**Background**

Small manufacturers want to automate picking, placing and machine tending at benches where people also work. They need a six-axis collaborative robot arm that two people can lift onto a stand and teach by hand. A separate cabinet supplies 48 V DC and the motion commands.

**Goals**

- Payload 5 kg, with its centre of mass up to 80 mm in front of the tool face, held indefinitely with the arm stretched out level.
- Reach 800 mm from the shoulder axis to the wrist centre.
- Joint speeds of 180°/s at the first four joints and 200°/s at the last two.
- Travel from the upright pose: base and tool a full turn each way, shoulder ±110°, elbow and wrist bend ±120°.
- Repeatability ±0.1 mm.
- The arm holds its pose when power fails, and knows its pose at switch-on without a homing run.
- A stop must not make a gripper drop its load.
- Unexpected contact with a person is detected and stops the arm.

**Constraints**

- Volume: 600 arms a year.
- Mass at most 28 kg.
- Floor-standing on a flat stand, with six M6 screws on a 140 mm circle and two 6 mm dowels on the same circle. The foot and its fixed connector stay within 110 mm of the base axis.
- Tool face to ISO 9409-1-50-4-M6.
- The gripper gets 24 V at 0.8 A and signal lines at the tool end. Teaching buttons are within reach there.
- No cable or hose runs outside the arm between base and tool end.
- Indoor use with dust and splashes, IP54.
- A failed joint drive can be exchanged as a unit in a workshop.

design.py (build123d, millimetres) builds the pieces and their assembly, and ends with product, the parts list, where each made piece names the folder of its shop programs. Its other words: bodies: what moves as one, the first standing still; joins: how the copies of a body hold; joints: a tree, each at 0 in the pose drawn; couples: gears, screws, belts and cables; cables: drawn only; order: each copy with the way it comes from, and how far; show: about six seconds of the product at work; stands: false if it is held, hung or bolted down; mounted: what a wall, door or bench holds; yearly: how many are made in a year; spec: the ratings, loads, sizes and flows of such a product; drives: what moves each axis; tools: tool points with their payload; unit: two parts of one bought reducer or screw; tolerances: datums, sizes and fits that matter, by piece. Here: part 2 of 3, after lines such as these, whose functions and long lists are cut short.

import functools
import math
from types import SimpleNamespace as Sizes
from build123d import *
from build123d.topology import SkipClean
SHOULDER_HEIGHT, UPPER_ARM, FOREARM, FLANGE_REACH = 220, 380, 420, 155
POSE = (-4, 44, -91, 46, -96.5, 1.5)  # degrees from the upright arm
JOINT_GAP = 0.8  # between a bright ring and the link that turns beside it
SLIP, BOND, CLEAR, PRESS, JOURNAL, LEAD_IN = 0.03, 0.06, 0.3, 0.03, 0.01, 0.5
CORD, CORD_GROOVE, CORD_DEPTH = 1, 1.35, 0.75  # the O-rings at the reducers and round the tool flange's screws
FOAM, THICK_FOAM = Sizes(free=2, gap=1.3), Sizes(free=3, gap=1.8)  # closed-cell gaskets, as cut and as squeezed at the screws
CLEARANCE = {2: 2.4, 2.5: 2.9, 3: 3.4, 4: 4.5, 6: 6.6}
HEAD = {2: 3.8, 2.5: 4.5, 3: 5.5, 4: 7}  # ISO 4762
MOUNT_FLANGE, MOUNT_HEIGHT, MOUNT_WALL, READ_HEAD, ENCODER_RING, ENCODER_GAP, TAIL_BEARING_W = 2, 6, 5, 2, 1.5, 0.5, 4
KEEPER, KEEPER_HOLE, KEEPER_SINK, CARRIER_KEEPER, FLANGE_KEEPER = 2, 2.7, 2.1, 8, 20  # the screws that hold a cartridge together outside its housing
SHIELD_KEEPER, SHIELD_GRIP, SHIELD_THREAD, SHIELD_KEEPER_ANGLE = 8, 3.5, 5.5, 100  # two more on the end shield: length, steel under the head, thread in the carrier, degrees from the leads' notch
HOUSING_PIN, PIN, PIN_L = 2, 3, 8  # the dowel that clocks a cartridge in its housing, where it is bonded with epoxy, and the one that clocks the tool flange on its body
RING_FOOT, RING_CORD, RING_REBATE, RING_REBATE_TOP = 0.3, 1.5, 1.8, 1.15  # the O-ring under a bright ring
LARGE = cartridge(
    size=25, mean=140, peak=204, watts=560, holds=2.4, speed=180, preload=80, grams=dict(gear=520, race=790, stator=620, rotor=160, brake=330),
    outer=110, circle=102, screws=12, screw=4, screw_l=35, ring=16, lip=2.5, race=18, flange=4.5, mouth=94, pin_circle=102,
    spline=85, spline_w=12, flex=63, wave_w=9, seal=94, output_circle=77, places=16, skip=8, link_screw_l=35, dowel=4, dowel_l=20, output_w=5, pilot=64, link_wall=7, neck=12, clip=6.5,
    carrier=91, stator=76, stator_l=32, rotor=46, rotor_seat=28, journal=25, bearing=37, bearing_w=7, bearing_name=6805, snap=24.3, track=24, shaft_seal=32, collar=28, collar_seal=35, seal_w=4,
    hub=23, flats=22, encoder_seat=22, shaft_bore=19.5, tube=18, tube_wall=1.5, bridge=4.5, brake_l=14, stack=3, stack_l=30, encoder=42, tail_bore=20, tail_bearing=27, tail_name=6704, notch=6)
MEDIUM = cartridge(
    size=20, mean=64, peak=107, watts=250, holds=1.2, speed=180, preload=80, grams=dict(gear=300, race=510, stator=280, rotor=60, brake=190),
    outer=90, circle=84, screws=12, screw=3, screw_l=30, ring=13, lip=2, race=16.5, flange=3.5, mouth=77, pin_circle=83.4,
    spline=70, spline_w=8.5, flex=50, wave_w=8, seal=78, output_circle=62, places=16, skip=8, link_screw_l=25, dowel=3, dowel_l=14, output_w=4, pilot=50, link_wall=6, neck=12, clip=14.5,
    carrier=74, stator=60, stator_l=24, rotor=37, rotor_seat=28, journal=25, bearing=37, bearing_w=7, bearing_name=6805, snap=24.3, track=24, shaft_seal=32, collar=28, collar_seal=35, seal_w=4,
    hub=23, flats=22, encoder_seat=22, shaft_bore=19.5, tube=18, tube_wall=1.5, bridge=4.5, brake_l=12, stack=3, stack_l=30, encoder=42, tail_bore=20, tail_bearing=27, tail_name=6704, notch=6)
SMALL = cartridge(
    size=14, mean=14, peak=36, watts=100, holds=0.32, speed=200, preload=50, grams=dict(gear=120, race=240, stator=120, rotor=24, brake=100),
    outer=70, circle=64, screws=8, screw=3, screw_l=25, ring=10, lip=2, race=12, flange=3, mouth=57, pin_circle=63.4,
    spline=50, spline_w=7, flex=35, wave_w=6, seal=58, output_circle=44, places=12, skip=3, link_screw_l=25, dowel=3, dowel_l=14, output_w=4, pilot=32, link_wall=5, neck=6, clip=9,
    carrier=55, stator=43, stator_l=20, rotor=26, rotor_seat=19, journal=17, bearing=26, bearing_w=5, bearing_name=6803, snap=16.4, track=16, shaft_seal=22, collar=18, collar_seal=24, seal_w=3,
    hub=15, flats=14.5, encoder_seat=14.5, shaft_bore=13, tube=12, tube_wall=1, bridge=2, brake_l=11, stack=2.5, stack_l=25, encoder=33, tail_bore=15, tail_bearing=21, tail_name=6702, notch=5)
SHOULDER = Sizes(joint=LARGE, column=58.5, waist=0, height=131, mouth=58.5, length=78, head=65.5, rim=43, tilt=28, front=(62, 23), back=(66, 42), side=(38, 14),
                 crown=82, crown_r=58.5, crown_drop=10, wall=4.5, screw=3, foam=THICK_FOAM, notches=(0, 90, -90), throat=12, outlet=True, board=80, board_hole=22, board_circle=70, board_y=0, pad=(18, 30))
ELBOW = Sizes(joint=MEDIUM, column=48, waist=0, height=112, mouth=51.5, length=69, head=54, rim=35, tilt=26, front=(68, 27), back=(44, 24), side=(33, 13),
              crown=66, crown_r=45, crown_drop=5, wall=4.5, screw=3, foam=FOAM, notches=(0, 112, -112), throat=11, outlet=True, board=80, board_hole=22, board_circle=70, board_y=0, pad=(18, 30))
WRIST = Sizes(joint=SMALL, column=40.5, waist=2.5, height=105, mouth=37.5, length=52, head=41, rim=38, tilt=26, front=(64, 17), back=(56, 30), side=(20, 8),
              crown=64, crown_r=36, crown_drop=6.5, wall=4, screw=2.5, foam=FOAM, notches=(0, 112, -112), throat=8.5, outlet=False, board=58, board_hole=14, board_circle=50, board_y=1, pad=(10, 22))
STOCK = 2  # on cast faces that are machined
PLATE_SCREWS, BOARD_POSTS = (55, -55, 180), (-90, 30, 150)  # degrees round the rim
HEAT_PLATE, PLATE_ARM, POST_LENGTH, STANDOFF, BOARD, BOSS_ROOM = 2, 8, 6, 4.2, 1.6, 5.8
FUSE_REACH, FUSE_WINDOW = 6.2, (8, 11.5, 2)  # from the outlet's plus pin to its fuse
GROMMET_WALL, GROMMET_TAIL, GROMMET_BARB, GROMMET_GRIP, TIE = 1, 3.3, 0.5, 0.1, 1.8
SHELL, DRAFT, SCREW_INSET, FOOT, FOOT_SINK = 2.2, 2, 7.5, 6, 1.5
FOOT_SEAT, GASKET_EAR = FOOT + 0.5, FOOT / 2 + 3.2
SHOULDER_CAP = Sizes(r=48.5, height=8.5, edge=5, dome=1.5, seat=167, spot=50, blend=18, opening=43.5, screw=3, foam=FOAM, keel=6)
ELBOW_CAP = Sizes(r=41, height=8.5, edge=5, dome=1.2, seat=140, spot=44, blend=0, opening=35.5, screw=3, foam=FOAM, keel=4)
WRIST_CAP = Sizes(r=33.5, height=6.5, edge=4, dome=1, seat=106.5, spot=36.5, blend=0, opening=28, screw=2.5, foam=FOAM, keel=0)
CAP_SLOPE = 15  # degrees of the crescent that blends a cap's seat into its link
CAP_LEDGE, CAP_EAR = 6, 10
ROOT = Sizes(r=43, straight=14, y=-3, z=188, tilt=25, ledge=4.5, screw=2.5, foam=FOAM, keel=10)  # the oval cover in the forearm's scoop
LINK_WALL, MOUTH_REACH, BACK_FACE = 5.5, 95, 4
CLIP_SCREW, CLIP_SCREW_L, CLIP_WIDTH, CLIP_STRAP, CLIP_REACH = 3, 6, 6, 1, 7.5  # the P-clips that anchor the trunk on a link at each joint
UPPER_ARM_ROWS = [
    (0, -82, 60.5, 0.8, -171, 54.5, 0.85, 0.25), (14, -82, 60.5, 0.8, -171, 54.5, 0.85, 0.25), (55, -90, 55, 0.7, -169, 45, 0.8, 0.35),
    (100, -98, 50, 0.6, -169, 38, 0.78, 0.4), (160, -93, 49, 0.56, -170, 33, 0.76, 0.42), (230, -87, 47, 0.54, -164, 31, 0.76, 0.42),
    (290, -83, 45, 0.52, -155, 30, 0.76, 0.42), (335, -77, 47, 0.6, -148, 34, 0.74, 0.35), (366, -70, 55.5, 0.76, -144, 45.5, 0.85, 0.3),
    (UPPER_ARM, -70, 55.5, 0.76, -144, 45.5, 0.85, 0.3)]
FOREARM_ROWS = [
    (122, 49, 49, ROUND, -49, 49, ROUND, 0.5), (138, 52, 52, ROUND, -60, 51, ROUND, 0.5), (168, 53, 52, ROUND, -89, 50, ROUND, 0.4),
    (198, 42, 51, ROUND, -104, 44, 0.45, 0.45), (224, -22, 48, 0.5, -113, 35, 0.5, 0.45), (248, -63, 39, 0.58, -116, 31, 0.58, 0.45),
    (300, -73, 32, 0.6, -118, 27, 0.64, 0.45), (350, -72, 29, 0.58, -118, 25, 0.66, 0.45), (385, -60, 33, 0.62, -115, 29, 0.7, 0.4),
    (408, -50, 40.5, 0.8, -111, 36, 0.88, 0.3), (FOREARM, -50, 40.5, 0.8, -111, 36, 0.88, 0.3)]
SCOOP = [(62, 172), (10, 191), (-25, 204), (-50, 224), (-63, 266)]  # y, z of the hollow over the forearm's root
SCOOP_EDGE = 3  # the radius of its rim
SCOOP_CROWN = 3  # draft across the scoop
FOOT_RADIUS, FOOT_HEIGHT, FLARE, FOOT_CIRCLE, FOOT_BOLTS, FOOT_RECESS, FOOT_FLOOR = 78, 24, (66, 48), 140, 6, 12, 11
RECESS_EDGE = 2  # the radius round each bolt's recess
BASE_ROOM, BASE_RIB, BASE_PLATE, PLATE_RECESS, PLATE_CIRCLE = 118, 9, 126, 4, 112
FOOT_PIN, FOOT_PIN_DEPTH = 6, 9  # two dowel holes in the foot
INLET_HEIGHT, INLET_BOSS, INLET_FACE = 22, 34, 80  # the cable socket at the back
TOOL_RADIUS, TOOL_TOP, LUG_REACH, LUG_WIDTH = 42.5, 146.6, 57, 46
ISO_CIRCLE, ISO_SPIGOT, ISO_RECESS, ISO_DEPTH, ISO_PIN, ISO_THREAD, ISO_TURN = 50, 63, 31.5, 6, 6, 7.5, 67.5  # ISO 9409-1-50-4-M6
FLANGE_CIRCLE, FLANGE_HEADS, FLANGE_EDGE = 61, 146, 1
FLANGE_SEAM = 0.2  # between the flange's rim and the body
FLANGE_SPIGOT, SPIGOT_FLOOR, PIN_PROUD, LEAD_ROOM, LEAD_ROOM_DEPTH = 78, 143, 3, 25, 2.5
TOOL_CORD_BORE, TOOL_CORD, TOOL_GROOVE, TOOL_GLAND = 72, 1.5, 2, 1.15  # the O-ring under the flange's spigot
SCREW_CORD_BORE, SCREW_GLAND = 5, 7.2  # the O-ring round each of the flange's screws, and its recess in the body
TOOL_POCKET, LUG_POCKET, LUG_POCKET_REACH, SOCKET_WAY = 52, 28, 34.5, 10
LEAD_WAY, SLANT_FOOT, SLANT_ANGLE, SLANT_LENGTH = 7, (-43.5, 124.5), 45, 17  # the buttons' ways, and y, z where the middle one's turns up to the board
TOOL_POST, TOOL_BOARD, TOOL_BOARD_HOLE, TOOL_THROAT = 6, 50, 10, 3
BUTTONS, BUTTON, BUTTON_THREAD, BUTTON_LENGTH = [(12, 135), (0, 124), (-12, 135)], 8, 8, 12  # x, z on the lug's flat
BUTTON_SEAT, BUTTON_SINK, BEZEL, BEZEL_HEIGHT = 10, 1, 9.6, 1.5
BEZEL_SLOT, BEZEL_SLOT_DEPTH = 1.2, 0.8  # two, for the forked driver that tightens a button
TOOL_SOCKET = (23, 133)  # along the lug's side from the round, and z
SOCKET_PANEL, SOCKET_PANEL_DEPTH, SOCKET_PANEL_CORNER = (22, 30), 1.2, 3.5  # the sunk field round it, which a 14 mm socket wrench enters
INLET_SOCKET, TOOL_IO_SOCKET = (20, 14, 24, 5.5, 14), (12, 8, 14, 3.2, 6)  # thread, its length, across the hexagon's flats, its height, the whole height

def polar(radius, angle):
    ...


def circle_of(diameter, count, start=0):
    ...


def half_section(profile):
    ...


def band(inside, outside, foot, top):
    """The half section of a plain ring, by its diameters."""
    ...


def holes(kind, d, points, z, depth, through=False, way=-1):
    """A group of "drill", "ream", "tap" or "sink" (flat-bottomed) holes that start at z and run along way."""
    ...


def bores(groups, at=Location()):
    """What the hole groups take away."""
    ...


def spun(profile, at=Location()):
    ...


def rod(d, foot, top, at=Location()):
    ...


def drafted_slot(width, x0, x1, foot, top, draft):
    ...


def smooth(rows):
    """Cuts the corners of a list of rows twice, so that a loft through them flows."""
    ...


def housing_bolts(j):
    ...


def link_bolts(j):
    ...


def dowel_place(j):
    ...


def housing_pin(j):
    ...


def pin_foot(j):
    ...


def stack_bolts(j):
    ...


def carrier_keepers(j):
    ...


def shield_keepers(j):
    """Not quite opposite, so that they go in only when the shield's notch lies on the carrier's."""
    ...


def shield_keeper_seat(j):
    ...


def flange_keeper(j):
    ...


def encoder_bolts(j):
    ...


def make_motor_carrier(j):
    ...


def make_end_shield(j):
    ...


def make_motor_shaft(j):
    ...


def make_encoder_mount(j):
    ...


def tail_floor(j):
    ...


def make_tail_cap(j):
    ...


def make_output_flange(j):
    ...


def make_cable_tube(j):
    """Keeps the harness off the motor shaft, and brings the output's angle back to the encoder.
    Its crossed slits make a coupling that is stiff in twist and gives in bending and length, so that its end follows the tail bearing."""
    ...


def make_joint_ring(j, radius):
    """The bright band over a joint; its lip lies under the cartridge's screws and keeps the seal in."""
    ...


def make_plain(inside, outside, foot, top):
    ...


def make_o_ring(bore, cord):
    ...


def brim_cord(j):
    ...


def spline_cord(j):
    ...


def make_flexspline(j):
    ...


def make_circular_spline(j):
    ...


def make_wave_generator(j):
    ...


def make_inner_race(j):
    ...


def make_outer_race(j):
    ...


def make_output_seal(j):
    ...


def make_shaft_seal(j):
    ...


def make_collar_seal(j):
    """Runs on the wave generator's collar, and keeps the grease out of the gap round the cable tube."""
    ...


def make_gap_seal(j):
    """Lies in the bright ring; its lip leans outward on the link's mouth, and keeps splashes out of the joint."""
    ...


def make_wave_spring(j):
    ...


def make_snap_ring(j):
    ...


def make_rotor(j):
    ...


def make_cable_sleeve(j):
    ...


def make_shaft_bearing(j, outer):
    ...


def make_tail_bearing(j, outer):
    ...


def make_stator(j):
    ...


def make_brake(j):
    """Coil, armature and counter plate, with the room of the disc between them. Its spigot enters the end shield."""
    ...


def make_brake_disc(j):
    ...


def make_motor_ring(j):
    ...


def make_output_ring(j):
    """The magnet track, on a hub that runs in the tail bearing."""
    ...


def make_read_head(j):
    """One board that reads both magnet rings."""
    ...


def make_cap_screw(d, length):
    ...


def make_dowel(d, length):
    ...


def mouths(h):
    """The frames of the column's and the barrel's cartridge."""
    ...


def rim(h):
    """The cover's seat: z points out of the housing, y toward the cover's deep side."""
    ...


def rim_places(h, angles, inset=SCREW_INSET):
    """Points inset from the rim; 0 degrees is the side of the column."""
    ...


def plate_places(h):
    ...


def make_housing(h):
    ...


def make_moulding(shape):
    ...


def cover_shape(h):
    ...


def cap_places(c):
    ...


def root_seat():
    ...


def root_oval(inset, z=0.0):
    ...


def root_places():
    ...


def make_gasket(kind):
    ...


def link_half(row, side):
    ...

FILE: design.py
def link_body(rows, round_ends, wall=0.0):
    """A loft through the rows, wall under the skin; round_ends (0 the first row, -1 the last) are closed by half a barrel."""
    rows = smooth(rows)
    near = zip(rows[:1] + rows, rows, rows[1:] + rows[-1:])
    rows = [(r[0], *(r[k] + way * wall * math.hypot(1, (b[k] - a[k]) / (b[0] - a[0])) if way else r[k] for k, way in enumerate((-1, -1, 0, 1, -1, 0, 0), 1))) for a, r, b in near]
    body = Solid.make_loft([Wire(link_half(r, 1) + link_half(r, -1)) for r in rows])
    for end in round_ends:
        edges = link_half(rows[end], 1)
        body += Solid.revolve(Face(Wire([*edges, Edge.make_line(edges[1] @ 1, edges[0] @ 0)])), 180, Axis((0, 0, rows[end][0]), (0, -1 if end else 1, 0)))
    return body


def link_mouth(j):
    return j.ring + JOINT_GAP


def link_recess(j):
    return (j.circle + HEAD[j.screw]) / 2 + 0.8


def head_seat(j):
    return (j.output_circle + HEAD[j.screw]) / 2 + 0.8


def link_profile(j, stock=0.0):
    """What is taken out where a link sits on an output flange: the recess over the joint's screws, the pilot, and the seat of the link's own screws."""
    r, pilot, top = link_recess(j) - stock, j.pilot / 2 - stock, j.heads + BACK_FACE
    bore = [(pilot, j.output - stock), (pilot, top)] if stock else [(pilot, j.output, LEAD_IN), (pilot, j.heads), (head_seat(j), j.heads), (head_seat(j), top)]
    return [(0, -5), (r, -5), (r, j.output - stock), *bore, (0, top)]


def clip_seat(j):
    """On the seat of a link's screws, between two of them; x points away from the axis."""
    return Rot(0, 0, 360 * j.clip / j.places) * Pos(j.output_circle / 2, 0, j.heads)


def link_holes(j):
    clip = clip_seat(j).position
    return [holes("drill", CLEARANCE[j.screw], link_bolts(j), j.output, j.link_wall, True, 1), holes("ream", j.dowel + SLIP, dowel_place(j), j.output, j.link_wall, True, 1),
            holes("tap", CLIP_SCREW, [(clip.X, clip.Y)], j.output, j.link_wall, True, 1)]


def make_clip(bore):
    """A strap that goes round the trunk, with both its ends under one screw."""
    with BuildPart() as clip:
        with BuildSketch():
            Rectangle(CLIP_REACH, CLIP_WIDTH, align=(Align.MAX, Align.CENTER))
            Circle(CLIP_WIDTH / 2)
            Circle(CLEARANCE[CLIP_SCREW] / 2, mode=Mode.SUBTRACT)
        extrude(amount=2 * CLIP_STRAP)
        with Locations(Pos(-CLIP_REACH, 0, bore / 2 + CLIP_STRAP) * Rot(90, 0, 0)):
            Cylinder(bore / 2 + CLIP_STRAP, CLIP_WIDTH)
            Cylinder(bore / 2, CLIP_WIDTH, mode=Mode.SUBTRACT)
    return clip.part


def link_boss(j, at, reach=0):
    """The metal round a link's recess, and out to reach behind its mouth."""
    r, wall = link_recess(j) + LINK_WALL, link_mouth(j) + LINK_WALL
    return spun([(0, -20), *([(reach, -20), (reach, wall), (r, wall, 2)] if reach else [(r, -20)]), (r, j.heads + STOCK, 3), (0, j.heads + STOCK)], at)


def cap_seat(c, z):
    return Pos(0, -c.seat, z) * Rot(90, 0, 0)


def seat_holes(places, screw):
    return [holes("sink", FOOT_SEAT, places, 0, FOOT_SINK), holes("tap", screw, places, -FOOT_SINK, CAP_EAR - FOOT_SINK, True)]


def ears(places, at, top):
    return [at * Rot(0, 0, math.degrees(math.atan2(y, x))) * drafted_slot(FOOT + 5, math.hypot(x, y), math.hypot(x, y) + 15, -CAP_EAR, top, 0) for x, y in places]


def upper_arm_ends():
    """Cartridge, its frame, cap and its seat, at each end."""
    return [(LARGE, mouths(SHOULDER)[1], SHOULDER_CAP, cap_seat(SHOULDER_CAP, 0)), (MEDIUM, Pos(0, 0, UPPER_ARM) * mouths(ELBOW)[1], ELBOW_CAP, cap_seat(ELBOW_CAP, UPPER_ARM))]


def forearm_tip():
    return SMALL, Pos(0, 0, FOREARM) * mouths(WRIST)[1], WRIST_CAP, cap_seat(WRIST_CAP, FOREARM)


def cored_end(room, j, at, cap, seat):
    """The room with the flange, the cap's ledge and ears left standing, and the core's ways out through both."""
    room = room.cut(link_boss(j, at, MOUTH_REACH), rod(2 * cap.spot + cap.blend + 10, -CAP_LEDGE, 30, seat))
    return room.fuse(spun(link_profile(j, STOCK), at), rod(2 * cap.opening, -CAP_LEDGE - 4, 22, seat)).cut(*ears(cap_places(cap), seat, STOCK))


def seat_profile(cap):
    """What is taken off round a cap's flat seat."""
    crescent = [(cap.spot + cap.blend, cap.blend * math.tan(math.radians(CAP_SLOPE)))] if cap.blend else []
    return [(0, 0), (cap.spot, 0), *crescent, (cap.spot + cap.blend, 30), (0, 30)]


def end_cuts(j, at, cap, seat):
    return [spun(link_profile(j), at), spun(seat_profile(cap), seat), *bores(link_holes(j), at), *bores(seat_holes(cap_places(cap), cap.screw), seat)]


def upper_arm_room():
    room = link_body(UPPER_ARM_ROWS, (0, -1), LINK_WALL)
    for end in upper_arm_ends():
        room = cored_end(room, *end)
    return room


def mouth_flat(j, at, toward, reach=100):
    """All that stands past a link's mouth, from the round end to reach along the link."""
    return at * Pos(-80, -80 if toward > 0 else -reach, link_mouth(j) - 40) * Solid.make_box(160, 80 + reach, 40)


def make_upper_arm():
    with BuildPart() as arm:
        add(link_body(UPPER_ARM_ROWS, (0, -1)))
        add(upper_arm_room(), mode=Mode.SUBTRACT)
        for toward, end in zip((1, -1), upper_arm_ends()):
            add(mouth_flat(*end[:2], toward), mode=Mode.SUBTRACT)
            add(end_cuts(*end), mode=Mode.SUBTRACT)
    return arm.part


def scoop(wall=0.0):
    """What is scooped out over the forearm's root, crowned across so that it draws from the sand."""
    faces = []
    for x, drop in ((-60, SCOOP_CROWN), (0, 0), (60, SCOOP_CROWN)):
        line = Edge.make_spline([(x, y - 0.7 * (drop + wall), z - 0.9 * (drop + wall)) for y, z in SCOOP])
        faces.append(Wire([line, *Wire.make_polygon([line @ 1, (x, 70, 280), line @ 0], close=False).edges()]))
    return Solid.make_loft(faces)


def forearm_root():
    return MEDIUM, Pos(0, 0, ELBOW.height)


def forearm_body():
    with BuildPart() as body:
        add(link_body(FOREARM_ROWS, (-1,)))
        add(scoop(), mode=Mode.SUBTRACT)
        fillet(edges(Select.NEW), SCOOP_EDGE)
    return body.part


def forearm_room():
    j, at = forearm_root()
    room = link_body(FOREARM_ROWS, (-1,), LINK_WALL).cut(scoop(LINK_WALL)).cut(link_boss(j, at), root_seat() * Solid.extrude(root_oval(-LINK_WALL, -5), (0, 0, 40)))
    room = room.fuse(spun(link_profile(j, STOCK), at), root_seat() * Solid.extrude(root_oval(ROOT.ledge, -8), (0, 0, 42)))
    return cored_end(room.cut(*ears(root_places(), root_seat(), STOCK)), *forearm_tip())


def make_forearm():
    j, at = forearm_root()
    with BuildPart() as arm:
        add(forearm_body())
        split(bisect_by=Plane(at).offset(link_mouth(j)), keep=Keep.TOP)
        add(forearm_room(), mode=Mode.SUBTRACT)
        add(mouth_flat(*forearm_tip()[:2], -1), mode=Mode.SUBTRACT)
        extrude(root_seat() * root_oval(0), 30, Plane(root_seat()).z_dir, mode=Mode.SUBTRACT)
        add([spun(link_profile(j), at), *bores(link_holes(j), at), *bores(seat_holes(root_places(), ROOT.screw), root_seat()), *end_cuts(*forearm_tip())], mode=Mode.SUBTRACT)
    return arm.part


# ================================================================ base
def base_joint():
    return Pos(0, 0, SHOULDER_HEIGHT - SHOULDER.height) * Rot(0, 180, 0) * Rot(0, 0, 90)


def base_level(z):
    return SHOULDER_HEIGHT - SHOULDER.height - z


def inlet():
    return Pos(0, INLET_FACE, INLET_HEIGHT) * Rot(-90, 0, 0)


def foot_pins():
    return circle_of(FOOT_CIRCLE, 2, 180 / FOOT_BOLTS)


def base_holes():
    """From below, from above, and at the inlet."""
    bolts = circle_of(FOOT_CIRCLE, FOOT_BOLTS)
    return ([holes("drill", CLEARANCE[6], bolts, 0, FOOT_FLOOR, True, 1), holes("tap", 3, circle_of(PLATE_CIRCLE, 3), PLATE_RECESS, 7, way=1),
             holes("ream", FOOT_PIN, foot_pins(), 0, FOOT_PIN_DEPTH, way=1)],
            [holes("sink", FOOT_RECESS - 1, bolts, FOOT_FLOOR + STOCK, STOCK)], [holes("tap", 20, [(0, 0)], 0, INLET_FACE - BASE_ROOM / 2 + 3, True)])


def base_room(foot=-5.0):
    """The hollow under the base's roof, with three ribs for the plate's screws."""
    roof = base_level(LARGE.heads + STOCK)
    hollow = spun([(0, foot), (BASE_ROOM / 2, foot), (BASE_ROOM / 2, 0), (BASE_ROOM / 2 - 2, roof, 4), (0, roof)], Rot(0, 0, 30))
    return hollow.cut(*(Rot(0, 0, 120 * k) * drafted_slot(BASE_RIB, PLATE_CIRCLE / 2, BASE_ROOM / 2 + 5, -STOCK, roof + 1, DRAFT) for k in range(3)))


def base_body(stock=0.0):
    """The outside of the base, with stock on its foot, mouth and inlet."""
    top, lean = base_level(link_mouth(LARGE)), math.tan(math.radians(DRAFT))
    with BuildPart() as base:
        with BuildSketch(Plane.XZ.rotated((0, 0, 180 / FOOT_BOLTS))):
            with BuildLine():
                mouth = [(SHOULDER.column, top), *[(SHOULDER.column - stock * lean, top + stock)] * bool(stock), (0, top + stock)]
                side = Polyline(*mouth, (0, -stock), (FOOT_RADIUS + 0.3 + stock * lean / 2, -stock), (FOOT_RADIUS - 0.2, FOOT_HEIGHT))
                ThreePointArc(side @ 1, FLARE, side @ 0)
            make_face()
            fillet(vertices().sort_by_distance((FOOT_RADIUS, FOOT_HEIGHT, 0))[0], 8)
        revolve(axis=Axis.Z)
        with BuildSketch(Plane.XZ.offset(-INLET_FACE - 1.5 * stock)):
            with Locations((0, INLET_HEIGHT)):
                Circle(INLET_BOSS / 2)
            Polygon((-INLET_BOSS / 2 - 0.8, -stock), (INLET_BOSS / 2 + 0.8, -stock), (INLET_BOSS / 2 - 0.01, INLET_HEIGHT + 0.6), (0.01 - INLET_BOSS / 2, INLET_HEIGHT + 0.6), align=None)
        extrude(amount=INLET_FACE - SHOULDER.column + 1.5 * stock + 3)
        add([Rot(0, 0, 60 * k) * drafted_slot(FOOT_RECESS, FOOT_CIRCLE / 2, FOOT_RADIUS + 10, FOOT_FLOOR + STOCK, top, 1.1) for k in range(FOOT_BOLTS)], mode=Mode.SUBTRACT)
        fillet(edges(Select.NEW).filter_by_position(Axis.Z, FOOT_FLOOR + STOCK + 1, top), RECESS_EDGE)
    return base.part


def make_base():
    below, above, side = base_holes()
    with BuildPart() as base:
        add(base_body())
        add(base_room(), mode=Mode.SUBTRACT)
        add(spun(link_profile(LARGE), base_joint()), mode=Mode.SUBTRACT)
        add(rod(BASE_PLATE + 1, 0, PLATE_RECESS), mode=Mode.SUBTRACT)
        add(bores(link_holes(LARGE), base_joint()) + bores(below + above) + bores(side, inlet()), mode=Mode.SUBTRACT)
    return base.part


def make_base_plate():
    with BuildPart() as plate:
        with BuildSketch():
            Circle(BASE_PLATE / 2)
            with Locations(*circle_of(PLATE_CIRCLE, 3)):
                Circle(CLEARANCE[3] / 2, mode=Mode.SUBTRACT)
        extrude(amount=HEAT_PLATE)
    return plate.part


def make_button_screw(length):
    with BuildPart() as screw:
        revolve(half_section([(0, 1.65), (1.2, 1.65), (2.3, 1), (2.85, 0.25), (2.85, 0), (1.5, 0), (1.5, -length, 0.3), (0, -length)]), Axis.Z)
    return screw.part


def make_panel_socket(thread, length, collar, collar_height, height):
    """A round socket that screws into its panel at z = 0."""
    with BuildPart() as socket:
        revolve(band(0, thread, -length, 0), Axis.Z)
        with BuildSketch():
            RegularPolygon(collar / 2, 6, major_radius=False, rotation=30)
        extrude(amount=collar_height)
        revolve(half_section([(0, 0), (thread / 2 + 0.5, 0), (thread / 2 + 0.5, height, 0.5), (0.36 * thread, height), (0.36 * thread, 1), (0, 1)]), Axis.Z)
        with BuildSketch(Plane.XY.offset(1)), PolarLocations(0.2 * thread, 8):
            Circle(thread / 25)
        extrude(amount=height - 2)
    return socket.part


# ================================================================ tool end
def tool_outline():
    """Where the lug's sides leave the round, and the lug's corner, on the +x side."""
    corner = Vector(LUG_WIDTH / 2, -LUG_REACH)
    leave = math.degrees(math.atan2(corner.Y, corner.X) + math.acos(TOOL_RADIUS / corner.length))
    return Vector(*polar(TOOL_RADIUS, leave)), corner


def tool_joint():
    return Pos(0, 0, WRIST.height)


def lug_flat():
    return Pos(0, -LUG_REACH, 0) * Rot(90, 0, 0)


def button_seats():
    return lug_flat() * Pos(0, 0, -BUTTON_SINK)


def slant_way():
    """From the back of the middle button up into the board's room; z = 0 is its lower end."""
    return Pos(0, *SLANT_FOOT) * Rot(-SLANT_ANGLE, 0, 0)


def slant_holes():
    return [holes("sink", LEAD_WAY, [(0, 0)], SLANT_LENGTH, SLANT_LENGTH)]


def tool_groove():
    """The middle diameter of the O-ring's groove."""
    return TOOL_CORD_BORE + TOOL_CORD


def lug_side():
    leave, corner = tool_outline()
    spot = leave + (corner - leave).normalized() * TOOL_SOCKET[0]
    return Plane((spot.X, spot.Y, TOOL_SOCKET[1]), x_dir=(0, 0, 1), z_dir=leave).location


def socket_seat():
    return lug_side() * Pos(0, 0, -SOCKET_PANEL_DEPTH)


def socket_panel():
    with BuildSketch() as panel:
        RectangleRounded(*SOCKET_PANEL, SOCKET_PANEL_CORNER)
    return panel.face()


def tool_posts():
    return circle_of(SMALL.output_circle, 4)[1:]


def flange_screws():
    return circle_of(FLANGE_CIRCLE, 4, 45)


def flange_dowel():
    return [(0, FLANGE_CIRCLE / 2)]


def tool_body_holes():
    """From the wrist's side, from the flange's, in the lug's flat and in its side."""
    j, floor = SMALL, WRIST.height + SMALL.heads
    return ([holes("drill", CLEARANCE[j.screw], link_bolts(j), WRIST.height + j.output, j.link_wall, True, 1), holes("ream", j.dowel + SLIP, dowel_place(j), WRIST.height + j.output, j.link_wall, True, 1)],
            [holes("sink", SCREW_GLAND, flange_screws(), SPIGOT_FLOOR, CORD_DEPTH), holes("tap", 4, flange_screws(), SPIGOT_FLOOR - CORD_DEPTH, 8 - CORD_DEPTH),
             holes("tap", 2.5, tool_posts(), floor, j.link_wall, True), holes("ream", PIN - PRESS, flange_dowel(), SPIGOT_FLOOR, PIN_L - PIN_PROUD)],
            [holes("sink", BUTTON_SEAT, BUTTONS, 0, BUTTON_SINK), holes("tap", BUTTON, BUTTONS, -BUTTON_SINK, BUTTON_THREAD + 1.5),
             holes("sink", LEAD_WAY, BUTTONS[1:2], 0, BUTTON_SINK + BUTTON_LENGTH + 4), holes("sink", LEAD_WAY, BUTTONS[::2], 0, LUG_REACH - TOOL_POCKET / 2 + 5)],
            [holes("tap", 12, [(0, 0)], 0, 10), holes("drill", SOCKET_WAY, [(0, 0)], 0, 22)])


def tool_section():
    leave, corner = tool_outline()
    with BuildSketch() as section:
        with BuildLine():
            lug = Polyline(leave, corner, (-corner.X, corner.Y), (-leave.X, leave.Y))
            ThreePointArc(lug @ 1, (0, TOOL_RADIUS), lug @ 0)
        make_face()
        fillet(vertices().group_by(Axis.Y)[0], 2)
    return section.face()


def lug_pocket():
    with BuildSketch() as pocket, Locations((0, -LUG_POCKET_REACH)):
        RectangleRounded(LUG_POCKET, LUG_POCKET_REACH - TOOL_POCKET / 2 + 13, 10, align=(Align.CENTER, Align.MIN))
    return pocket.face()


def make_tool_body():
    foot, floor = WRIST.height + link_mouth(SMALL), WRIST.height + SMALL.heads
    below, above, flat, side = tool_body_holes()
    with BuildPart() as body:
        extrude(Pos(0, 0, foot) * tool_section(), TOOL_TOP - foot, (0, 0, 1))
        chamfer(faces().sort_by(Axis.Z)[0].edges() + faces().sort_by(Axis.Z)[-1].edges(), LEAD_IN)
        add(spun(link_profile(SMALL), tool_joint()), mode=Mode.SUBTRACT)
        revolve(half_section([(0, floor), (TOOL_POCKET / 2, floor), (TOOL_POCKET / 2, SPIGOT_FLOOR), (FLANGE_SPIGOT / 2, SPIGOT_FLOOR),
                              (FLANGE_SPIGOT / 2, TOOL_TOP - LEAD_IN), (FLANGE_SPIGOT / 2 + LEAD_IN, TOOL_TOP), (0, TOOL_TOP)]), Axis.Z, mode=Mode.SUBTRACT)
        revolve(band(tool_groove() - TOOL_GROOVE, tool_groove() + TOOL_GROOVE, SPIGOT_FLOOR - TOOL_GLAND, SPIGOT_FLOOR), Axis.Z, mode=Mode.SUBTRACT)
        extrude(Pos(0, 0, floor) * lug_pocket(), SPIGOT_FLOOR - floor, (0, 0, 1), mode=Mode.SUBTRACT)
        extrude(socket_seat() * socket_panel(), SOCKET_PANEL_DEPTH, Plane(lug_side()).z_dir, mode=Mode.SUBTRACT)
        add(bores(below + above) + bores(flat, lug_flat()) + bores(side, socket_seat()) + bores(slant_holes(), slant_way()), mode=Mode.SUBTRACT)
    return body.part


def flange_profile():
    """The screws clamp the spigot's face on the body, metal on metal, over an O-ring at its edge and one round each screw; the rim stands clear."""
    spigot, rim, floor, room = (FLANGE_SPIGOT - SLIP) / 2, TOOL_TOP + FLANGE_SEAM, FLANGE_REACH - ISO_DEPTH, SPIGOT_FLOOR + LEAD_ROOM_DEPTH
    return [(0, floor), (ISO_RECESS / 2, floor), (ISO_RECESS / 2, FLANGE_REACH, LEAD_IN), (ISO_SPIGOT / 2, FLANGE_REACH, LEAD_IN), (ISO_SPIGOT / 2, floor), (TOOL_RADIUS, floor, FLANGE_EDGE),
            (TOOL_RADIUS, rim, 0.3), (spigot, rim), (spigot, SPIGOT_FLOOR, LEAD_IN), (LEAD_ROOM / 2, SPIGOT_FLOOR), (LEAD_ROOM / 2, room), (0, room)]


def flange_holes():
    """From the tool's side and from the spigot's. The tool's threads are blind, so that neither its screws nor water reach the board."""
    screws = flange_screws()
    return ([holes("sink", 8, screws, FLANGE_REACH, FLANGE_REACH - FLANGE_HEADS), holes("drill", CLEARANCE[4], screws, FLANGE_HEADS, FLANGE_HEADS - SPIGOT_FLOOR, True),
             holes("tap", 6, circle_of(ISO_CIRCLE, 4, ISO_TURN + 45), FLANGE_REACH, ISO_THREAD), holes("ream", ISO_PIN, [polar(ISO_CIRCLE / 2, ISO_TURN)], FLANGE_REACH, 6.5)],
            [holes("ream", PIN + SLIP, flange_dowel(), SPIGOT_FLOOR, PIN_PROUD + 0.5, way=1)])


def make_tool_flange():
    front, back = flange_holes()
    with BuildPart() as flange:
        revolve(half_section(flange_profile()), Axis.Z)
        add(bores(front + back), mode=Mode.SUBTRACT)
    return flange.part

def make_button():
    """It screws down on its seal at z = 0."""
    r, key, dish = BUTTON / 2, 2.6, BEZEL_HEIGHT - 0.4
    with BuildPart() as button:
        revolve(half_section([(0, -BUTTON_LENGTH), (r - 0.8, -BUTTON_LENGTH), (r - 0.8, -BUTTON_THREAD), (r, -BUTTON_THREAD, 0.4), (r, 0), (BEZEL / 2, 0), (BEZEL / 2, BEZEL_HEIGHT, 0.3),
                              (r, BEZEL_HEIGHT), (key + 0.4, dish), (key + 0.4, 0), (key, 0), (key, dish, 0.4), (0, dish)]), Axis.Z)
        with BuildSketch(Plane.XY.offset(BEZEL_HEIGHT)), PolarLocations(key + 0.2, 2):
            Rectangle(r, BEZEL_SLOT, align=(Align.MIN, Align.CENTER))
        extrude(amount=-BEZEL_SLOT_DEPTH, mode=Mode.SUBTRACT)
    return button.part


def make_tool_post():
    with BuildPart() as post:
        with BuildSketch():
            RegularPolygon(2, 6, major_radius=False)
            Circle(1.25, mode=Mode.SUBTRACT)
        extrude(amount=TOOL_POST)
        revolve(band(0, 2.6, 0, 1), Axis.Z)
        revolve(band(0, 2.5, -4, 0), Axis.Z)
    return post.part


# ================================================================ boards and what carries them
def board_posts(h):
    return [(round(x, 2), round(y, 2)) for x, y in (polar(h.board_circle / 2, a) for a in BOARD_POSTS)]


def fuse_place():
    """On the large board's underside, behind the outlet's plus pin."""
    pin = (socket_place(*LARGE_SOCKETS["power out"]) * Pos(-POWER.pitch / 2, 0)).position
    return round(pin.X, 2), round(pin.Y + FUSE_REACH, 2)


def plate_outline(h):
    """A disc under the board, with three arms out to the rim's ledge, and a window where the fuse's bare caps would face it."""
    with BuildSketch() as plate:
        with Locations((0, h.board_y)):
            Circle(h.board / 2 + 1)
        for x, y in plate_places(h):
            SlotCenterPoint((x / 2, y / 2), (x, y), PLATE_ARM - 1)
        with Locations((0, h.board_y)):
            Circle(h.board_hole / 2 - CLEAR, mode=Mode.SUBTRACT)
            with Locations(*board_posts(h)):
                Circle(STANDOFF / 2, mode=Mode.SUBTRACT)
            if h.outlet:
                with Locations(fuse_place()):
                    RectangleRounded(*FUSE_WINDOW, mode=Mode.SUBTRACT)
        with Locations(*plate_places(h)):
            Circle(CLEARANCE[h.screw] / 2, mode=Mode.SUBTRACT)
        with Locations(*rim_places(h, h.notches)):
            Circle(GASKET_EAR + 0.1, mode=Mode.SUBTRACT)
    return plate.face()


def make_heat_plate(h):
    with BuildPart() as plate:
        extrude(plate_outline(h), HEAT_PLATE, (0, 0, 1))
    return plate.part


def make_grommet(hole, board_hole, throat, under):
    """Slit, so that it goes round the leads once their plugs are through the open holes. It is pushed in from the cover's side until its flange lies on the board
    and its barb catches under the hole below. A tie then squeezes its tail on the leads, and keeps the joints' twist from the plugs. z = 0 is the board's underside."""
    r, flange, tail, top = hole / 2 + GROMMET_GRIP, board_hole / 2 + 0.8, throat / 2 + GROMMET_WALL, BOARD + GROMMET_TAIL
    with BuildPart() as grommet:
        revolve(half_section([(throat / 2, top, 0.4), (tail, top), (tail, BOARD + GROMMET_WALL), (flange, BOARD + GROMMET_WALL), (flange, BOARD), (r, BOARD), (r, -under), (r + GROMMET_BARB, -under),
                              (r - GROMMET_BARB, -under - GROMMET_WALL), (r - GROMMET_WALL, -under - GROMMET_WALL), (throat / 2, BOARD / 2)]), Axis.Z, 358)
    return grommet.part


def make_plate_grommet(h):
    return make_grommet(h.board_hole - 2 * CLEAR, h.board_hole, h.throat, POST_LENGTH)


def make_tool_grommet():
    return make_grommet(TOOL_BOARD_HOLE, TOOL_BOARD_HOLE, TOOL_THROAT, 0)


def make_cable_tie(throat):
    """Drawn tight into the grommet's tail, over the board."""
    r, middle = throat / 2 + GROMMET_WALL - 0.2, BOARD + (GROMMET_TAIL + GROMMET_WALL) / 2
    with BuildPart() as tie:
        revolve(band(2 * r, 2 * r + 1.6, middle - TIE / 2, middle + TIE / 2), Axis.Z)
        with Locations((0, r + 1.6, middle)):
            Box(2.5, 2.5, TIE + 0.4)
    return tie.part


def make_thermal_pad(h):
    """Lies under one of the board's two bridges."""
    with BuildPart() as pad:
        Box(*h.pad, POST_LENGTH - HEAT_PLATE, align=(Align.CENTER, Align.CENTER, Align.MIN))
    return pad.part


def pad_places(h):
    return [(side * (h.board_hole / 2 + 2 + h.pad[0] / 2), -2.5) for side in (1, -1)]


def make_board(d, hole, posts, screw, notches=(), sockets=()):
    with BuildPart() as board:
        with BuildSketch():
            Circle(d / 2)
            if hole:
                Circle(hole / 2, mode=Mode.SUBTRACT)
            with Locations(*posts):
                Circle(screw / 2 + 0.1, mode=Mode.SUBTRACT)
            for place in notches:
                with Locations(place):
                    Circle(BOSS_ROOM, mode=Mode.SUBTRACT)
            for kind, radius, angle in sockets:
                with PolarLocations(radius, 1, angle), GridLocations(0, kind.pitch, 1, kind.poles):
                    Circle(PIN_HOLE * kind.pitch / 2, mode=Mode.SUBTRACT)
        extrude(amount=BOARD)
    return board.part


def make_drive_board(h, sockets):
    notches = [(x, y - h.board_y) for x, y in rim_places(h, h.notches)]
    return make_board(h.board, h.board_hole, board_posts(h), 3, notches, [place for place in sockets.values() if place[0].upright])


def make_tool_board():
    return make_board(TOOL_BOARD, TOOL_BOARD_HOLE, tool_posts(), 2.5)


# ================================================================ keyed sockets and plugs: z is the way the plug pulls out
# width, thick, deep, end: the socket's body and the walls at its ends; top: the back of the plug. Each plug passes through the joints and holes on its lead's way.
POWER = Sizes(label="Power", series="XT30 2-pole 30 A peak", width=10.2, thick=5.2, deep=9, end=0.5, top=14, poles=2, pitch=5, upright=True)
WRIST_POWER = Sizes(label="Wrist power", series="Micro-Fit 2-pole 8.5 A", width=7.9, thick=4.9, deep=9.9, end=0.5, top=17.5, poles=2, pitch=3, upright=True)
MOTOR = Sizes(label="Motor", series="MR30 3-pole 30 A peak", width=11.8, thick=5.4, deep=9, end=0.5, top=14, poles=3, pitch=3.5, upright=True)
BUS = Sizes(label="Bus", series="JST GH 5-pole 1 A", width=9.5, thick=4.25, deep=4.05, end=1, top=6.5, poles=5, pitch=1.25, upright=False)
FEED = Sizes(label="Feed", series="JST GH 4-pole 1 A", width=8.25, thick=4.25, deep=4.05, end=1, top=6.5, poles=4, pitch=1.25, upright=False)
SIGNAL = Sizes(label="Signal", series="JST GH 8-pole 1 A", width=13.25, thick=4.25, deep=4.05, end=1, top=6.5, poles=8, pitch=1.25, upright=False)
TOOL_IO = Sizes(label="Gripper", series="Pico-Clasp 8-pole 1.5 A", width=10, thick=4.2, deep=5.35, end=0.5, top=7, poles=8, pitch=1, upright=False)
BUTTON_IO = Sizes(label="Button", series="JST GH 2-pole 1 A", width=5.75, thick=4.25, deep=4.05, end=1, top=6.5, poles=2, pitch=1.25, upright=False)
CONNECTORS = (POWER, WRIST_POWER, MOTOR, BUS, FEED, SIGNAL, TOOL_IO, BUTTON_IO)
PIN_HOLE = 0.4  # of the pitch
# each socket's kind, radius and angle on its board
LARGE_SOCKETS = {"power in": (POWER, 19, 109), "power out": (POWER, 19, 71), "column motor": (MOTOR, 27, 139), "barrel motor": (MOTOR, 27, 41),
                 "column feedback": (SIGNAL, 36, 185), "barrel feedback": (SIGNAL, 36, -5), "bus in": (BUS, 37, -120), "bus out": (BUS, 37, -60)}
SMALL_SOCKETS = {"power in": (WRIST_POWER, 24.5, 90), "column motor": (MOTOR, 19.5, 125), "barrel motor": (MOTOR, 19.5, 55),
                 "column feedback": (SIGNAL, 26, 188), "barrel feedback": (SIGNAL, 26, -8), "bus in": (BUS, 26.5, -125), "bus out": (FEED, 26, -55)}
# a negative radius faces outward
TOOL_SOCKETS = {"bus in": (FEED, 21.5, 135), "tool": (TOOL_IO, -12, 115), "button 1": (BUTTON_IO, -14.5, 160), "button 2": (BUTTON_IO, -14.5, 62), "button 3": (BUTTON_IO, -14.5, 30)}


def keyed(kind, play=0.0):
    w, t, key = kind.width / 2 - kind.end - play, kind.thick / 2 - 0.5 - play, kind.thick / 4
    return Face(Wire.make_polygon([(-w, -t), (w, -t), (w, t - key), (w - key, t), (-w, t)]))


def make_socket(kind):
    with BuildPart() as socket:
        Box(kind.width, kind.thick, kind.deep, align=(Align.CENTER, Align.CENTER, Align.MIN))
        extrude(Pos(0, 0, 1) * keyed(kind), kind.deep, (0, 0, 1), mode=Mode.SUBTRACT)
    return socket.part


def make_plug(kind):
    with BuildPart() as plug:
        extrude(Pos(0, 0, 1) * keyed(kind, 0.02), kind.top - 1, (0, 0, 1))
    return plug.part


def socket_place(kind, radius, angle):
    """On its board: an upright socket stands on it, the others lie on it and face its middle."""
    lying = Pos(0, 0, kind.thick / 2) * Rot(-90, 0, 0)
    return Rot(0, 0, angle) * Pos(radius, 0, BOARD) * Rot(0, 0, 90) * (Location() if kind.upright else lying)


# ================================================================ where everything stands
BASE = Rot(0, 0, -POSE[0])
AXIS_1 = BASE * Pos(0, 0, SHOULDER_HEIGHT) * Rot(0, 0, POSE[0])
AXIS_2 = AXIS_1 * Rot(0, POSE[1], 0)
AXIS_3 = AXIS_2 * Pos(0, 0, UPPER_ARM) * Rot(0, POSE[2], 0)
AXIS_4 = AXIS_3 * Rot(0, 0, POSE[3])
AXIS_5 = AXIS_4 * Pos(0, 0, FOREARM) * Rot(0, POSE[4], 0)
AXIS_6 = AXIS_5 * Rot(0, 0, POSE[5])
TOOL_BOARD_PLACE = AXIS_6 * tool_joint() * Pos(0, 0, SMALL.heads + TOOL_POST)


def module(label, h, at, sockets, first, ends):
    """A housing with its two drives; ends gives each drive's mouth, link and the link's frame there."""
    drives = [Sizes(number=first + k, copy=k + 1, label=label, j=h.joint, side=("column", "barrel")[mouth], fixed=at * mouths(h)[mouth], link=link, output=output) for k, (mouth, link, output) in enumerate(ends)]
    return Sizes(label=label, body=label.lower(), h=h, j=h.joint, at=at, rim=at * rim(h), board=at * rim(h) * Pos(0, h.board_y, POST_LENGTH), sockets=sockets, drives=drives)


S = module("Shoulder", SHOULDER, AXIS_1 * Rot(0, 180, 0), LARGE_SOCKETS, 1, [(0, "base", BASE * base_joint()), (1, "upper arm", AXIS_2 * upper_arm_ends()[0][1])])
E = module("Elbow", ELBOW, AXIS_3, LARGE_SOCKETS, 3, [(1, "upper arm", AXIS_2 * upper_arm_ends()[1][1]), (0, "forearm", AXIS_4 * forearm_root()[1])])
W = module("Wrist", WRIST, AXIS_5, SMALL_SOCKETS, 5, [(1, "forearm", AXIS_4 * forearm_tip()[1]), (0, "tool", AXIS_6 * tool_joint())])
MODULES = (S, E, W)
CAPS = {"Shoulder cap": AXIS_2 * upper_arm_ends()[0][3], "Elbow cap": AXIS_2 * upper_arm_ends()[1][3], "Wrist cap": AXIS_4 * forearm_tip()[3], "Root cover": AXIS_4 * root_seat()}
BOARDS = [*((m.body, m.board, m.sockets) for m in MODULES), ("tool", TOOL_BOARD_PLACE, TOOL_SOCKETS)]
CLIP_PLACES = [d.output * clip_seat(d.j) for m in MODULES for d in m.drives if d.link != "tool"]
UNDER, LIFT, SHOULDER_LIFT = Rot(180, 0, 0), Pos(0, 0, FOAM.gap), Pos(0, 0, SHOULDER.foam.gap)


def copies(piece, places):
    return [at * piece for at in places]


def pattern(at, points, z, turn=Location()):
    return [at * Pos(x, y, z) * turn for x, y in points]


def fixed(m, points=((0, 0),), z=0, turn=Location()):
    """Places in both drives of a housing, on the housing's side."""
    return [at for d in m.drives for at in pattern(d.fixed, points, z, turn)]


def turning(m, points=((0, 0),), z=0):
    """Places in both drives of a housing, on the links' side."""
    return [at for d in m.drives for at in pattern(d.output, points, z)]


def bearing_places(m):
    return [d.fixed * Pos(0, 0, z) for d in m.drives for z in (m.j.front_bearing, m.j.rear_bearing)]


def socket_places(kind):
    return [at * socket_place(*place) for _, at, sockets in BOARDS for place in sockets.values() if place[0] is kind]


if __name__ == "__main__":
    assembly = Compound(children=[
        BASE * make_base(),  # Base-1
        BASE * Pos(0, 0, PLATE_RECESS - HEAT_PLATE) * make_base_plate(),  # Base plate-1
        *copies(make_button_screw(8), pattern(BASE, circle_of(PLATE_CIRCLE, 3), PLATE_RECESS - HEAT_PLATE, UNDER)),  # Base plate screw with thread lock
        BASE * inlet() * make_panel_socket(*INLET_SOCKET),  # Inlet socket-1
        AXIS_2 * make_upper_arm(),  # Upper arm-1
        AXIS_4 * make_forearm(),  # Forearm-1

        S.at * make_housing(SHOULDER),  # Shoulder housing-1
        S.rim * SHOULDER_LIFT * make_moulding(cover_shape(SHOULDER)),  # Shoulder cover-1
        S.rim * make_gasket(SHOULDER),  # Shoulder cover gasket-1
        *copies(make_cap_screw(SHOULDER.screw, 10), pattern(S.rim * SHOULDER_LIFT, rim_places(SHOULDER, SHOULDER.notches), SHELL)),  # Shoulder cover screw with nylon patch
        S.rim * make_heat_plate(SHOULDER),  # Shoulder heat plate-1
        S.board * make_plate_grommet(SHOULDER),  # Shoulder grommet-1
        S.board * make_cable_tie(SHOULDER.throat),  # Shoulder cable tie-1
        *copies(make_cap_screw(SHOULDER.screw, 8), pattern(S.rim, plate_places(SHOULDER), HEAT_PLATE)),  # Shoulder plate screw with nylon patch
        *copies(make_thermal_pad(SHOULDER), pattern(S.board, pad_places(SHOULDER), HEAT_PLATE - POST_LENGTH)),  # Shoulder thermal pad
        *copies(make_motor_carrier(LARGE), fixed(S)),  # Shoulder motor carrier
        *copies(make_end_shield(LARGE), fixed(S)),  # Shoulder end shield
        *copies(make_encoder_mount(LARGE), fixed(S)),  # Shoulder encoder mount
        *copies(make_motor_shaft(LARGE), fixed(S)),  # Shoulder motor shaft
        *copies(make_output_flange(LARGE), turning(S)),  # Shoulder output flange
        *copies(make_cable_tube(LARGE), turning(S)),  # Shoulder cable tube
        *copies(make_cable_sleeve(LARGE), turning(S)),  # Shoulder cable sleeve
        *copies(make_collar_seal(LARGE), turning(S)),  # Shoulder collar seal
        *copies(make_o_ring(brim_cord(LARGE), CORD), fixed(S, z=LARGE.brim_foot + CORD_DEPTH / 2)),  # Shoulder brim O-ring
        *copies(make_o_ring(spline_cord(LARGE), CORD), turning(S, z=LARGE.spline_top - CORD_DEPTH / 2)),  # Shoulder spline O-ring
        *copies(make_o_ring(LARGE.outer, RING_CORD), fixed(S, z=RING_REBATE_TOP / 2)),  # Shoulder mouth O-ring
        *copies(make_gap_seal(LARGE), fixed(S)),  # Shoulder gap seal
        *copies(make_flexspline(LARGE), fixed(S)),  # Shoulder flexspline
        *copies(make_wave_generator(LARGE), fixed(S)),  # Shoulder wave generator
        *copies(make_circular_spline(LARGE), turning(S)),  # Shoulder circular spline
        *copies(make_outer_race(LARGE), fixed(S)),  # Shoulder crossed roller outer ring
        *copies(make_inner_race(LARGE), turning(S)),  # Shoulder crossed roller inner ring
        *copies(make_output_seal(LARGE), fixed(S)),  # Shoulder output seal
        *copies(make_shaft_seal(LARGE), fixed(S)),  # Shoulder shaft seal
        *copies(make_shaft_bearing(LARGE, True), bearing_places(S)),  # Shoulder bearing outer ring
        *copies(make_shaft_bearing(LARGE, False), bearing_places(S)),  # Shoulder bearing inner ring
        *copies(make_wave_spring(LARGE), fixed(S)),  # Shoulder wave spring
        *copies(make_snap_ring(LARGE), fixed(S)),  # Shoulder snap ring
        *copies(make_stator(LARGE), fixed(S)),  # Shoulder stator
        *copies(make_rotor(LARGE), fixed(S)),  # Shoulder rotor
        *copies(make_brake(LARGE), fixed(S)),  # Shoulder brake
        *copies(make_brake_disc(LARGE), fixed(S)),  # Shoulder brake disc
        *copies(make_motor_ring(LARGE), fixed(S)),  # Shoulder motor encoder ring
        *copies(make_output_ring(LARGE), turning(S)),  # Shoulder output encoder ring
        *copies(make_read_head(LARGE), fixed(S)),  # Shoulder encoder head
        *copies(make_tail_cap(LARGE), fixed(S)),  # Shoulder tail cap
        *copies(make_tail_bearing(LARGE, True), fixed(S, z=tail_floor(LARGE))),  # Shoulder tail bearing outer ring
        *copies(make_tail_bearing(LARGE, False), turning(S, z=tail_floor(LARGE))),  # Shoulder tail bearing inner ring
        *copies(make_dowel(HOUSING_PIN, PIN_L), fixed(S, housing_pin(LARGE), pin_foot(LARGE))),  # Shoulder housing dowel
        *copies(make_cap_screw(KEEPER, CARRIER_KEEPER), fixed(S, carrier_keepers(LARGE), LARGE.seat + KEEPER_SINK, UNDER)),  # Shoulder carrier screw with thread lock
        *copies(make_cap_screw(KEEPER, SHIELD_KEEPER), fixed(S, shield_keepers(LARGE), shield_keeper_seat(LARGE), UNDER)),  # Shoulder shield screw with thread lock
        *copies(make_cap_screw(KEEPER, FLANGE_KEEPER), turning(S, flange_keeper(LARGE), LARGE.output - KEEPER_SINK)),  # Shoulder output screw with thread lock
        *copies(make_dowel(LARGE.dowel, LARGE.dowel_l), turning(S, dowel_place(LARGE), LARGE.heads - LARGE.dowel_l)),  # Shoulder dowel
        *copies(make_cap_screw(LARGE.screw, LARGE.screw_l), fixed(S, housing_bolts(LARGE), LARGE.ring)),  # Shoulder housing screw
        *copies(make_cap_screw(LARGE.screw, LARGE.link_screw_l), turning(S, link_bolts(LARGE), LARGE.heads)),  # Shoulder link screw
        *copies(make_cap_screw(LARGE.stack, LARGE.stack_l), fixed(S, stack_bolts(LARGE), LARGE.brake_foot - MOUNT_FLANGE, UNDER)),  # Shoulder stack screw
        *copies(make_cap_screw(2, 8), fixed(S, encoder_bolts(LARGE), LARGE.tail - MOUNT_FLANGE, UNDER)),  # Shoulder encoder screw with thread lock

        E.at * make_housing(ELBOW),  # Elbow housing-1
        E.rim * LIFT * make_moulding(cover_shape(ELBOW)),  # Elbow cover-1
        E.rim * make_gasket(ELBOW),  # Elbow cover gasket-1
        *copies(make_cap_screw(ELBOW.screw, 10), pattern(E.rim * LIFT, rim_places(ELBOW, ELBOW.notches), SHELL)),  # Elbow cover screw with nylon patch
        E.rim * make_heat_plate(ELBOW),  # Elbow heat plate-1
        E.board * make_plate_grommet(ELBOW),  # Elbow grommet-1
        E.board * make_cable_tie(ELBOW.throat),  # Elbow cable tie-1
        *copies(make_cap_screw(ELBOW.screw, 8), pattern(E.rim, plate_places(ELBOW), HEAT_PLATE)),  # Elbow plate screw with nylon patch
        *copies(make_thermal_pad(ELBOW), pattern(E.board, pad_places(ELBOW), HEAT_PLATE - POST_LENGTH)),  # Elbow thermal pad
        *copies(make_motor_carrier(MEDIUM), fixed(E)),  # Elbow motor carrier
        *copies(make_end_shield(MEDIUM), fixed(E)),  # Elbow end shield
        *copies(make_encoder_mount(MEDIUM), fixed(E)),  # Elbow encoder mount
        *copies(make_motor_shaft(MEDIUM), fixed(E)),  # Elbow motor shaft
        *copies(make_output_flange(MEDIUM), turning(E)),  # Elbow output flange
        *copies(make_cable_tube(MEDIUM), turning(E)),  # Elbow cable tube
        *copies(make_cable_sleeve(MEDIUM), turning(E)),  # Elbow cable sleeve
        *copies(make_collar_seal(MEDIUM), turning(E)),  # Elbow collar seal
        *copies(make_o_ring(brim_cord(MEDIUM), CORD), fixed(E, z=MEDIUM.brim_foot + CORD_DEPTH / 2)),  # Elbow brim O-ring
        *copies(make_o_ring(spline_cord(MEDIUM), CORD), turning(E, z=MEDIUM.spline_top - CORD_DEPTH / 2)),  # Elbow spline O-ring
        *copies(make_o_ring(MEDIUM.outer, RING_CORD), fixed(E, z=RING_REBATE_TOP / 2)),  # Elbow mouth O-ring
        *copies(make_gap_seal(MEDIUM), fixed(E)),  # Elbow gap seal
        *copies(make_flexspline(MEDIUM), fixed(E)),  # Elbow flexspline
        *copies(make_wave_generator(MEDIUM), fixed(E)),  # Elbow wave generator
        *copies(make_circular_spline(MEDIUM), turning(E)),  # Elbow circular spline
        *copies(make_outer_race(MEDIUM), fixed(E)),  # Elbow crossed roller outer ring
        *copies(make_inner_race(MEDIUM), turning(E)),  # Elbow crossed roller inner ring
        *copies(make_output_seal(MEDIUM), fixed(E)),  # Elbow output seal
        *copies(make_shaft_seal(MEDIUM), fixed(E)),  # Elbow shaft seal
        *copies(make_shaft_bearing(MEDIUM, True), bearing_places(E)),  # Elbow bearing outer ring
        *copies(make_shaft_bearing(MEDIUM, False), bearing_places(E)),  # Elbow bearing inner ring
        *copies(make_wave_spring(MEDIUM), fixed(E)),  # Elbow wave spring
        *copies(make_snap_ring(MEDIUM), fixed(E)),  # Elbow snap ring
        *copies(make_stator(MEDIUM), fixed(E)),  # Elbow stator
        *copies(make_rotor(MEDIUM), fixed(E)),  # Elbow rotor
        *copies(make_brake(MEDIUM), fixed(E)),  # Elbow brake
        *copies(make_brake_disc(MEDIUM), fixed(E)),  # Elbow brake disc
        *copies(make_motor_ring(MEDIUM), fixed(E)),  # Elbow motor encoder ring
        *copies(make_output_ring(MEDIUM), turning(E)),  # Elbow output encoder ring
        *copies(make_read_head(MEDIUM), fixed(E)),  # Elbow encoder head
        *copies(make_tail_cap(MEDIUM), fixed(E)),  # Elbow tail cap
        *copies(make_tail_bearing(MEDIUM, True), fixed(E, z=tail_floor(MEDIUM))),  # Elbow tail bearing outer ring
        *copies(make_tail_bearing(MEDIUM, False), turning(E, z=tail_floor(MEDIUM))),  # Elbow tail bearing inner ring
        *copies(make_dowel(HOUSING_PIN, PIN_L), fixed(E, housing_pin(MEDIUM), pin_foot(MEDIUM))),  # Elbow housing dowel
        *copies(make_cap_screw(KEEPER, CARRIER_KEEPER), fixed(E, carrier_keepers(MEDIUM), MEDIUM.seat + KEEPER_SINK, UNDER)),  # Elbow carrier screw with thread lock
        *copies(make_cap_screw(KEEPER, SHIELD_KEEPER), fixed(E, shield_keepers(MEDIUM), shield_keeper_seat(MEDIUM), UNDER)),  # Elbow shield screw with thread lock
        *copies(make_cap_screw(KEEPER, FLANGE_KEEPER), turning(E, flange_keeper(MEDIUM), MEDIUM.output - KEEPER_SINK)),  # Elbow output screw with thread lock
        *copies(make_dowel(MEDIUM.dowel, MEDIUM.dowel_l), turning(E, dowel_place(MEDIUM), MEDIUM.heads - MEDIUM.dowel_l)),  # Elbow dowel
        *copies(make_cap_screw(MEDIUM.screw, MEDIUM.screw_l), fixed(E, housing_bolts(MEDIUM), MEDIUM.ring)),  # Elbow housing screw
        *copies(make_cap_screw(MEDIUM.screw, MEDIUM.link_screw_l), turning(E, link_bolts(MEDIUM), MEDIUM.heads)),  # Elbow link screw
        *copies(make_cap_screw(MEDIUM.stack, MEDIUM.stack_l), fixed(E, stack_bolts(MEDIUM), MEDIUM.brake_foot - MOUNT_FLANGE, UNDER)),  # Elbow stack screw
        *copies(make_cap_screw(2, 8), fixed(E, encoder_bolts(MEDIUM), MEDIUM.tail - MOUNT_FLANGE, UNDER)),  # Elbow encoder screw with thread lock

        W.at * make_housing(WRIST),  # Wrist housing-1
        W.rim * LIFT * make_moulding(cover_shape(WRIST)),  # Wrist cover-1
        W.rim * make_gasket(WRIST),  # Wrist cover gasket-1
        *copies(make_cap_screw(WRIST.screw, 10), pattern(W.rim * LIFT, rim_places(WRIST, WRIST.notches), SHELL)),  # Wrist cover screw with nylon patch
        W.rim * make_heat_plate(WRIST),  # Wrist heat plate-1
        W.board * make_plate_grommet(WRIST),  # Wrist grommet-1
        W.board * make_cable_tie(WRIST.throat),  # Wrist cable tie-1
        *copies(make_cap_screw(WRIST.screw, 8), pattern(W.rim, plate_places(WRIST), HEAT_PLATE)),  # Wrist plate screw with nylon patch
        *copies(make_thermal_pad(WRIST), pattern(W.board, pad_places(WRIST), HEAT_PLATE - POST_LENGTH)),  # Wrist thermal pad
        *copies(make_motor_carrier(SMALL), fixed(W)),  # Wrist motor carrier
        *copies(make_end_shield(SMALL), fixed(W)),  # Wrist end shield
        *copies(make_encoder_mount(SMALL), fixed(W)),  # Wrist encoder mount
        *copies(make_motor_shaft(SMALL), fixed(W)),  # Wrist motor shaft
        *copies(make_output_flange(SMALL), turning(W)),  # Wrist output flange
        *copies(make_cable_tube(SMALL), turning(W)),  # Wrist cable tube
        *copies(make_cable_sleeve(SMALL), turning(W)),  # Wrist cable sleeve
        *copies(make_collar_seal(SMALL), turning(W)),  # Wrist collar seal
        *copies(make_o_ring(brim_cord(SMALL), CORD), fixed(W, z=SMALL.brim_foot + CORD_DEPTH / 2)),  # Wrist brim O-ring
        *copies(make_o_ring(spline_cord(SMALL), CORD), turning(W, z=SMALL.spline_top - CORD_DEPTH / 2)),  # Wrist spline O-ring
        *copies(make_o_ring(SMALL.outer, RING_CORD), fixed(W, z=RING_REBATE_TOP / 2)),  # Wrist mouth O-ring
        *copies(make_gap_seal(SMALL), fixed(W)),  # Wrist gap seal
        *copies(make_flexspline(SMALL), fixed(W)),  # Wrist flexspline
        *copies(make_wave_generator(SMALL), fixed(W)),  # Wrist wave generator
        *copies(make_circular_spline(SMALL), turning(W)),  # Wrist circular spline
        *copies(make_outer_race(SMALL), fixed(W)),  # Wrist crossed roller outer ring
        *copies(make_inner_race(SMALL), turning(W)),  # Wrist crossed roller inner ring
        *copies(make_output_seal(SMALL), fixed(W)),  # Wrist output seal
        *copies(make_shaft_seal(SMALL), fixed(W)),  # Wrist shaft seal
        *copies(make_shaft_bearing(SMALL, True), bearing_places(W)),  # Wrist bearing outer ring
        *copies(make_shaft_bearing(SMALL, False), bearing_places(W)),  # Wrist bearing inner ring
        *copies(make_wave_spring(SMALL), fixed(W)),  # Wrist wave spring
        *copies(make_snap_ring(SMALL), fixed(W)),  # Wrist snap ring
        *copies(make_stator(SMALL), fixed(W)),  # Wrist stator
        *copies(make_rotor(SMALL), fixed(W)),  # Wrist rotor
        *copies(make_brake(SMALL), fixed(W)),  # Wrist brake
        *copies(make_brake_disc(SMALL), fixed(W)),  # Wrist brake disc
        *copies(make_motor_ring(SMALL), fixed(W)),  # Wrist motor encoder ring
        *copies(make_output_ring(SMALL), turning(W)),  # Wrist output encoder ring
        *copies(make_read_head(SMALL), fixed(W)),  # Wrist encoder head
        *copies(make_tail_cap(SMALL), fixed(W)),  # Wrist tail cap
        *copies(make_tail_bearing(SMALL, True), fixed(W, z=tail_floor(SMALL))),  # Wrist tail bearing outer ring
        *copies(make_tail_bearing(SMALL, False), turning(W, z=tail_floor(SMALL))),  # Wrist tail bearing inner ring
        *copies(make_dowel(HOUSING_PIN, PIN_L), fixed(W, housing_pin(SMALL), pin_foot(SMALL))),  # Wrist housing dowel
        *copies(make_cap_screw(KEEPER, CARRIER_KEEPER), fixed(W, carrier_keepers(SMALL), SMALL.seat + KEEPER_SINK, UNDER)),  # Wrist carrier screw with thread lock
        *copies(make_cap_screw(KEEPER, SHIELD_KEEPER), fixed(W, shield_keepers(SMALL), shield_keeper_seat(SMALL), UNDER)),  # Wrist shield screw with thread lock
        *copies(make_cap_screw(KEEPER, FLANGE_KEEPER), turning(W, flange_keeper(SMALL), SMALL.output - KEEPER_SINK)),  # Wrist output screw with thread lock
        *copies(make_dowel(SMALL.dowel, SMALL.dowel_l), turning(W, dowel_place(SMALL), SMALL.heads - SMALL.dowel_l)),  # Wrist dowel
        *copies(make_cap_screw(SMALL.screw, SMALL.screw_l), fixed(W, housing_bolts(SMALL), SMALL.ring)),  # Wrist housing screw
        *copies(make_cap_screw(SMALL.screw, SMALL.link_screw_l), turning(W, link_bolts(SMALL), SMALL.heads)),  # Wrist link screw
        *copies(make_cap_screw(SMALL.stack, SMALL.stack_l), fixed(W, stack_bolts(SMALL), SMALL.brake_foot - MOUNT_FLANGE, UNDER)),  # Wrist stack screw
        *copies(make_cap_screw(2, 8), fixed(W, encoder_bolts(SMALL), SMALL.tail - MOUNT_FLANGE, UNDER)),  # Wrist encoder screw with thread lock

        *copies(make_joint_ring(LARGE, SHOULDER.column), fixed(S)),  # Shoulder ring
        E.drives[0].fixed * make_joint_ring(MEDIUM, ELBOW.mouth),  # Elbow pitch ring-1
        E.drives[1].fixed * make_joint_ring(MEDIUM, ELBOW.column),  # Elbow roll ring-1
        W.drives[0].fixed * make_joint_ring(SMALL, WRIST.mouth),  # Wrist pitch ring-1
        W.drives[1].fixed * make_joint_ring(SMALL, WRIST.column),  # Wrist roll ring-1

        *copies(make_drive_board(SHOULDER, LARGE_SOCKETS), [S.board, E.board]),  # Large drive board
        W.board * make_drive_board(WRIST, SMALL_SOCKETS),  # Small drive board-1
        *copies(make_plain(3, STANDOFF, 0, POST_LENGTH), [at for m in MODULES for at in pattern(m.board, board_posts(m.h), -POST_LENGTH)]),  # Standoff
        *copies(make_cap_screw(3, 6), [at for m in MODULES for at in pattern(m.board, board_posts(m.h), BOARD)]),  # Board screw with nylon patch
        *copies(make_socket(POWER), socket_places(POWER)),  # Power socket
        *copies(make_plug(POWER), socket_places(POWER)),  # Power plug
        *copies(make_socket(WRIST_POWER), socket_places(WRIST_POWER)),  # Wrist power socket
        *copies(make_plug(WRIST_POWER), socket_places(WRIST_POWER)),  # Wrist power plug
        *copies(make_socket(MOTOR), socket_places(MOTOR)),  # Motor socket
        *copies(make_plug(MOTOR), socket_places(MOTOR)),  # Motor plug
        *copies(make_socket(BUS), socket_places(BUS)),  # Bus socket
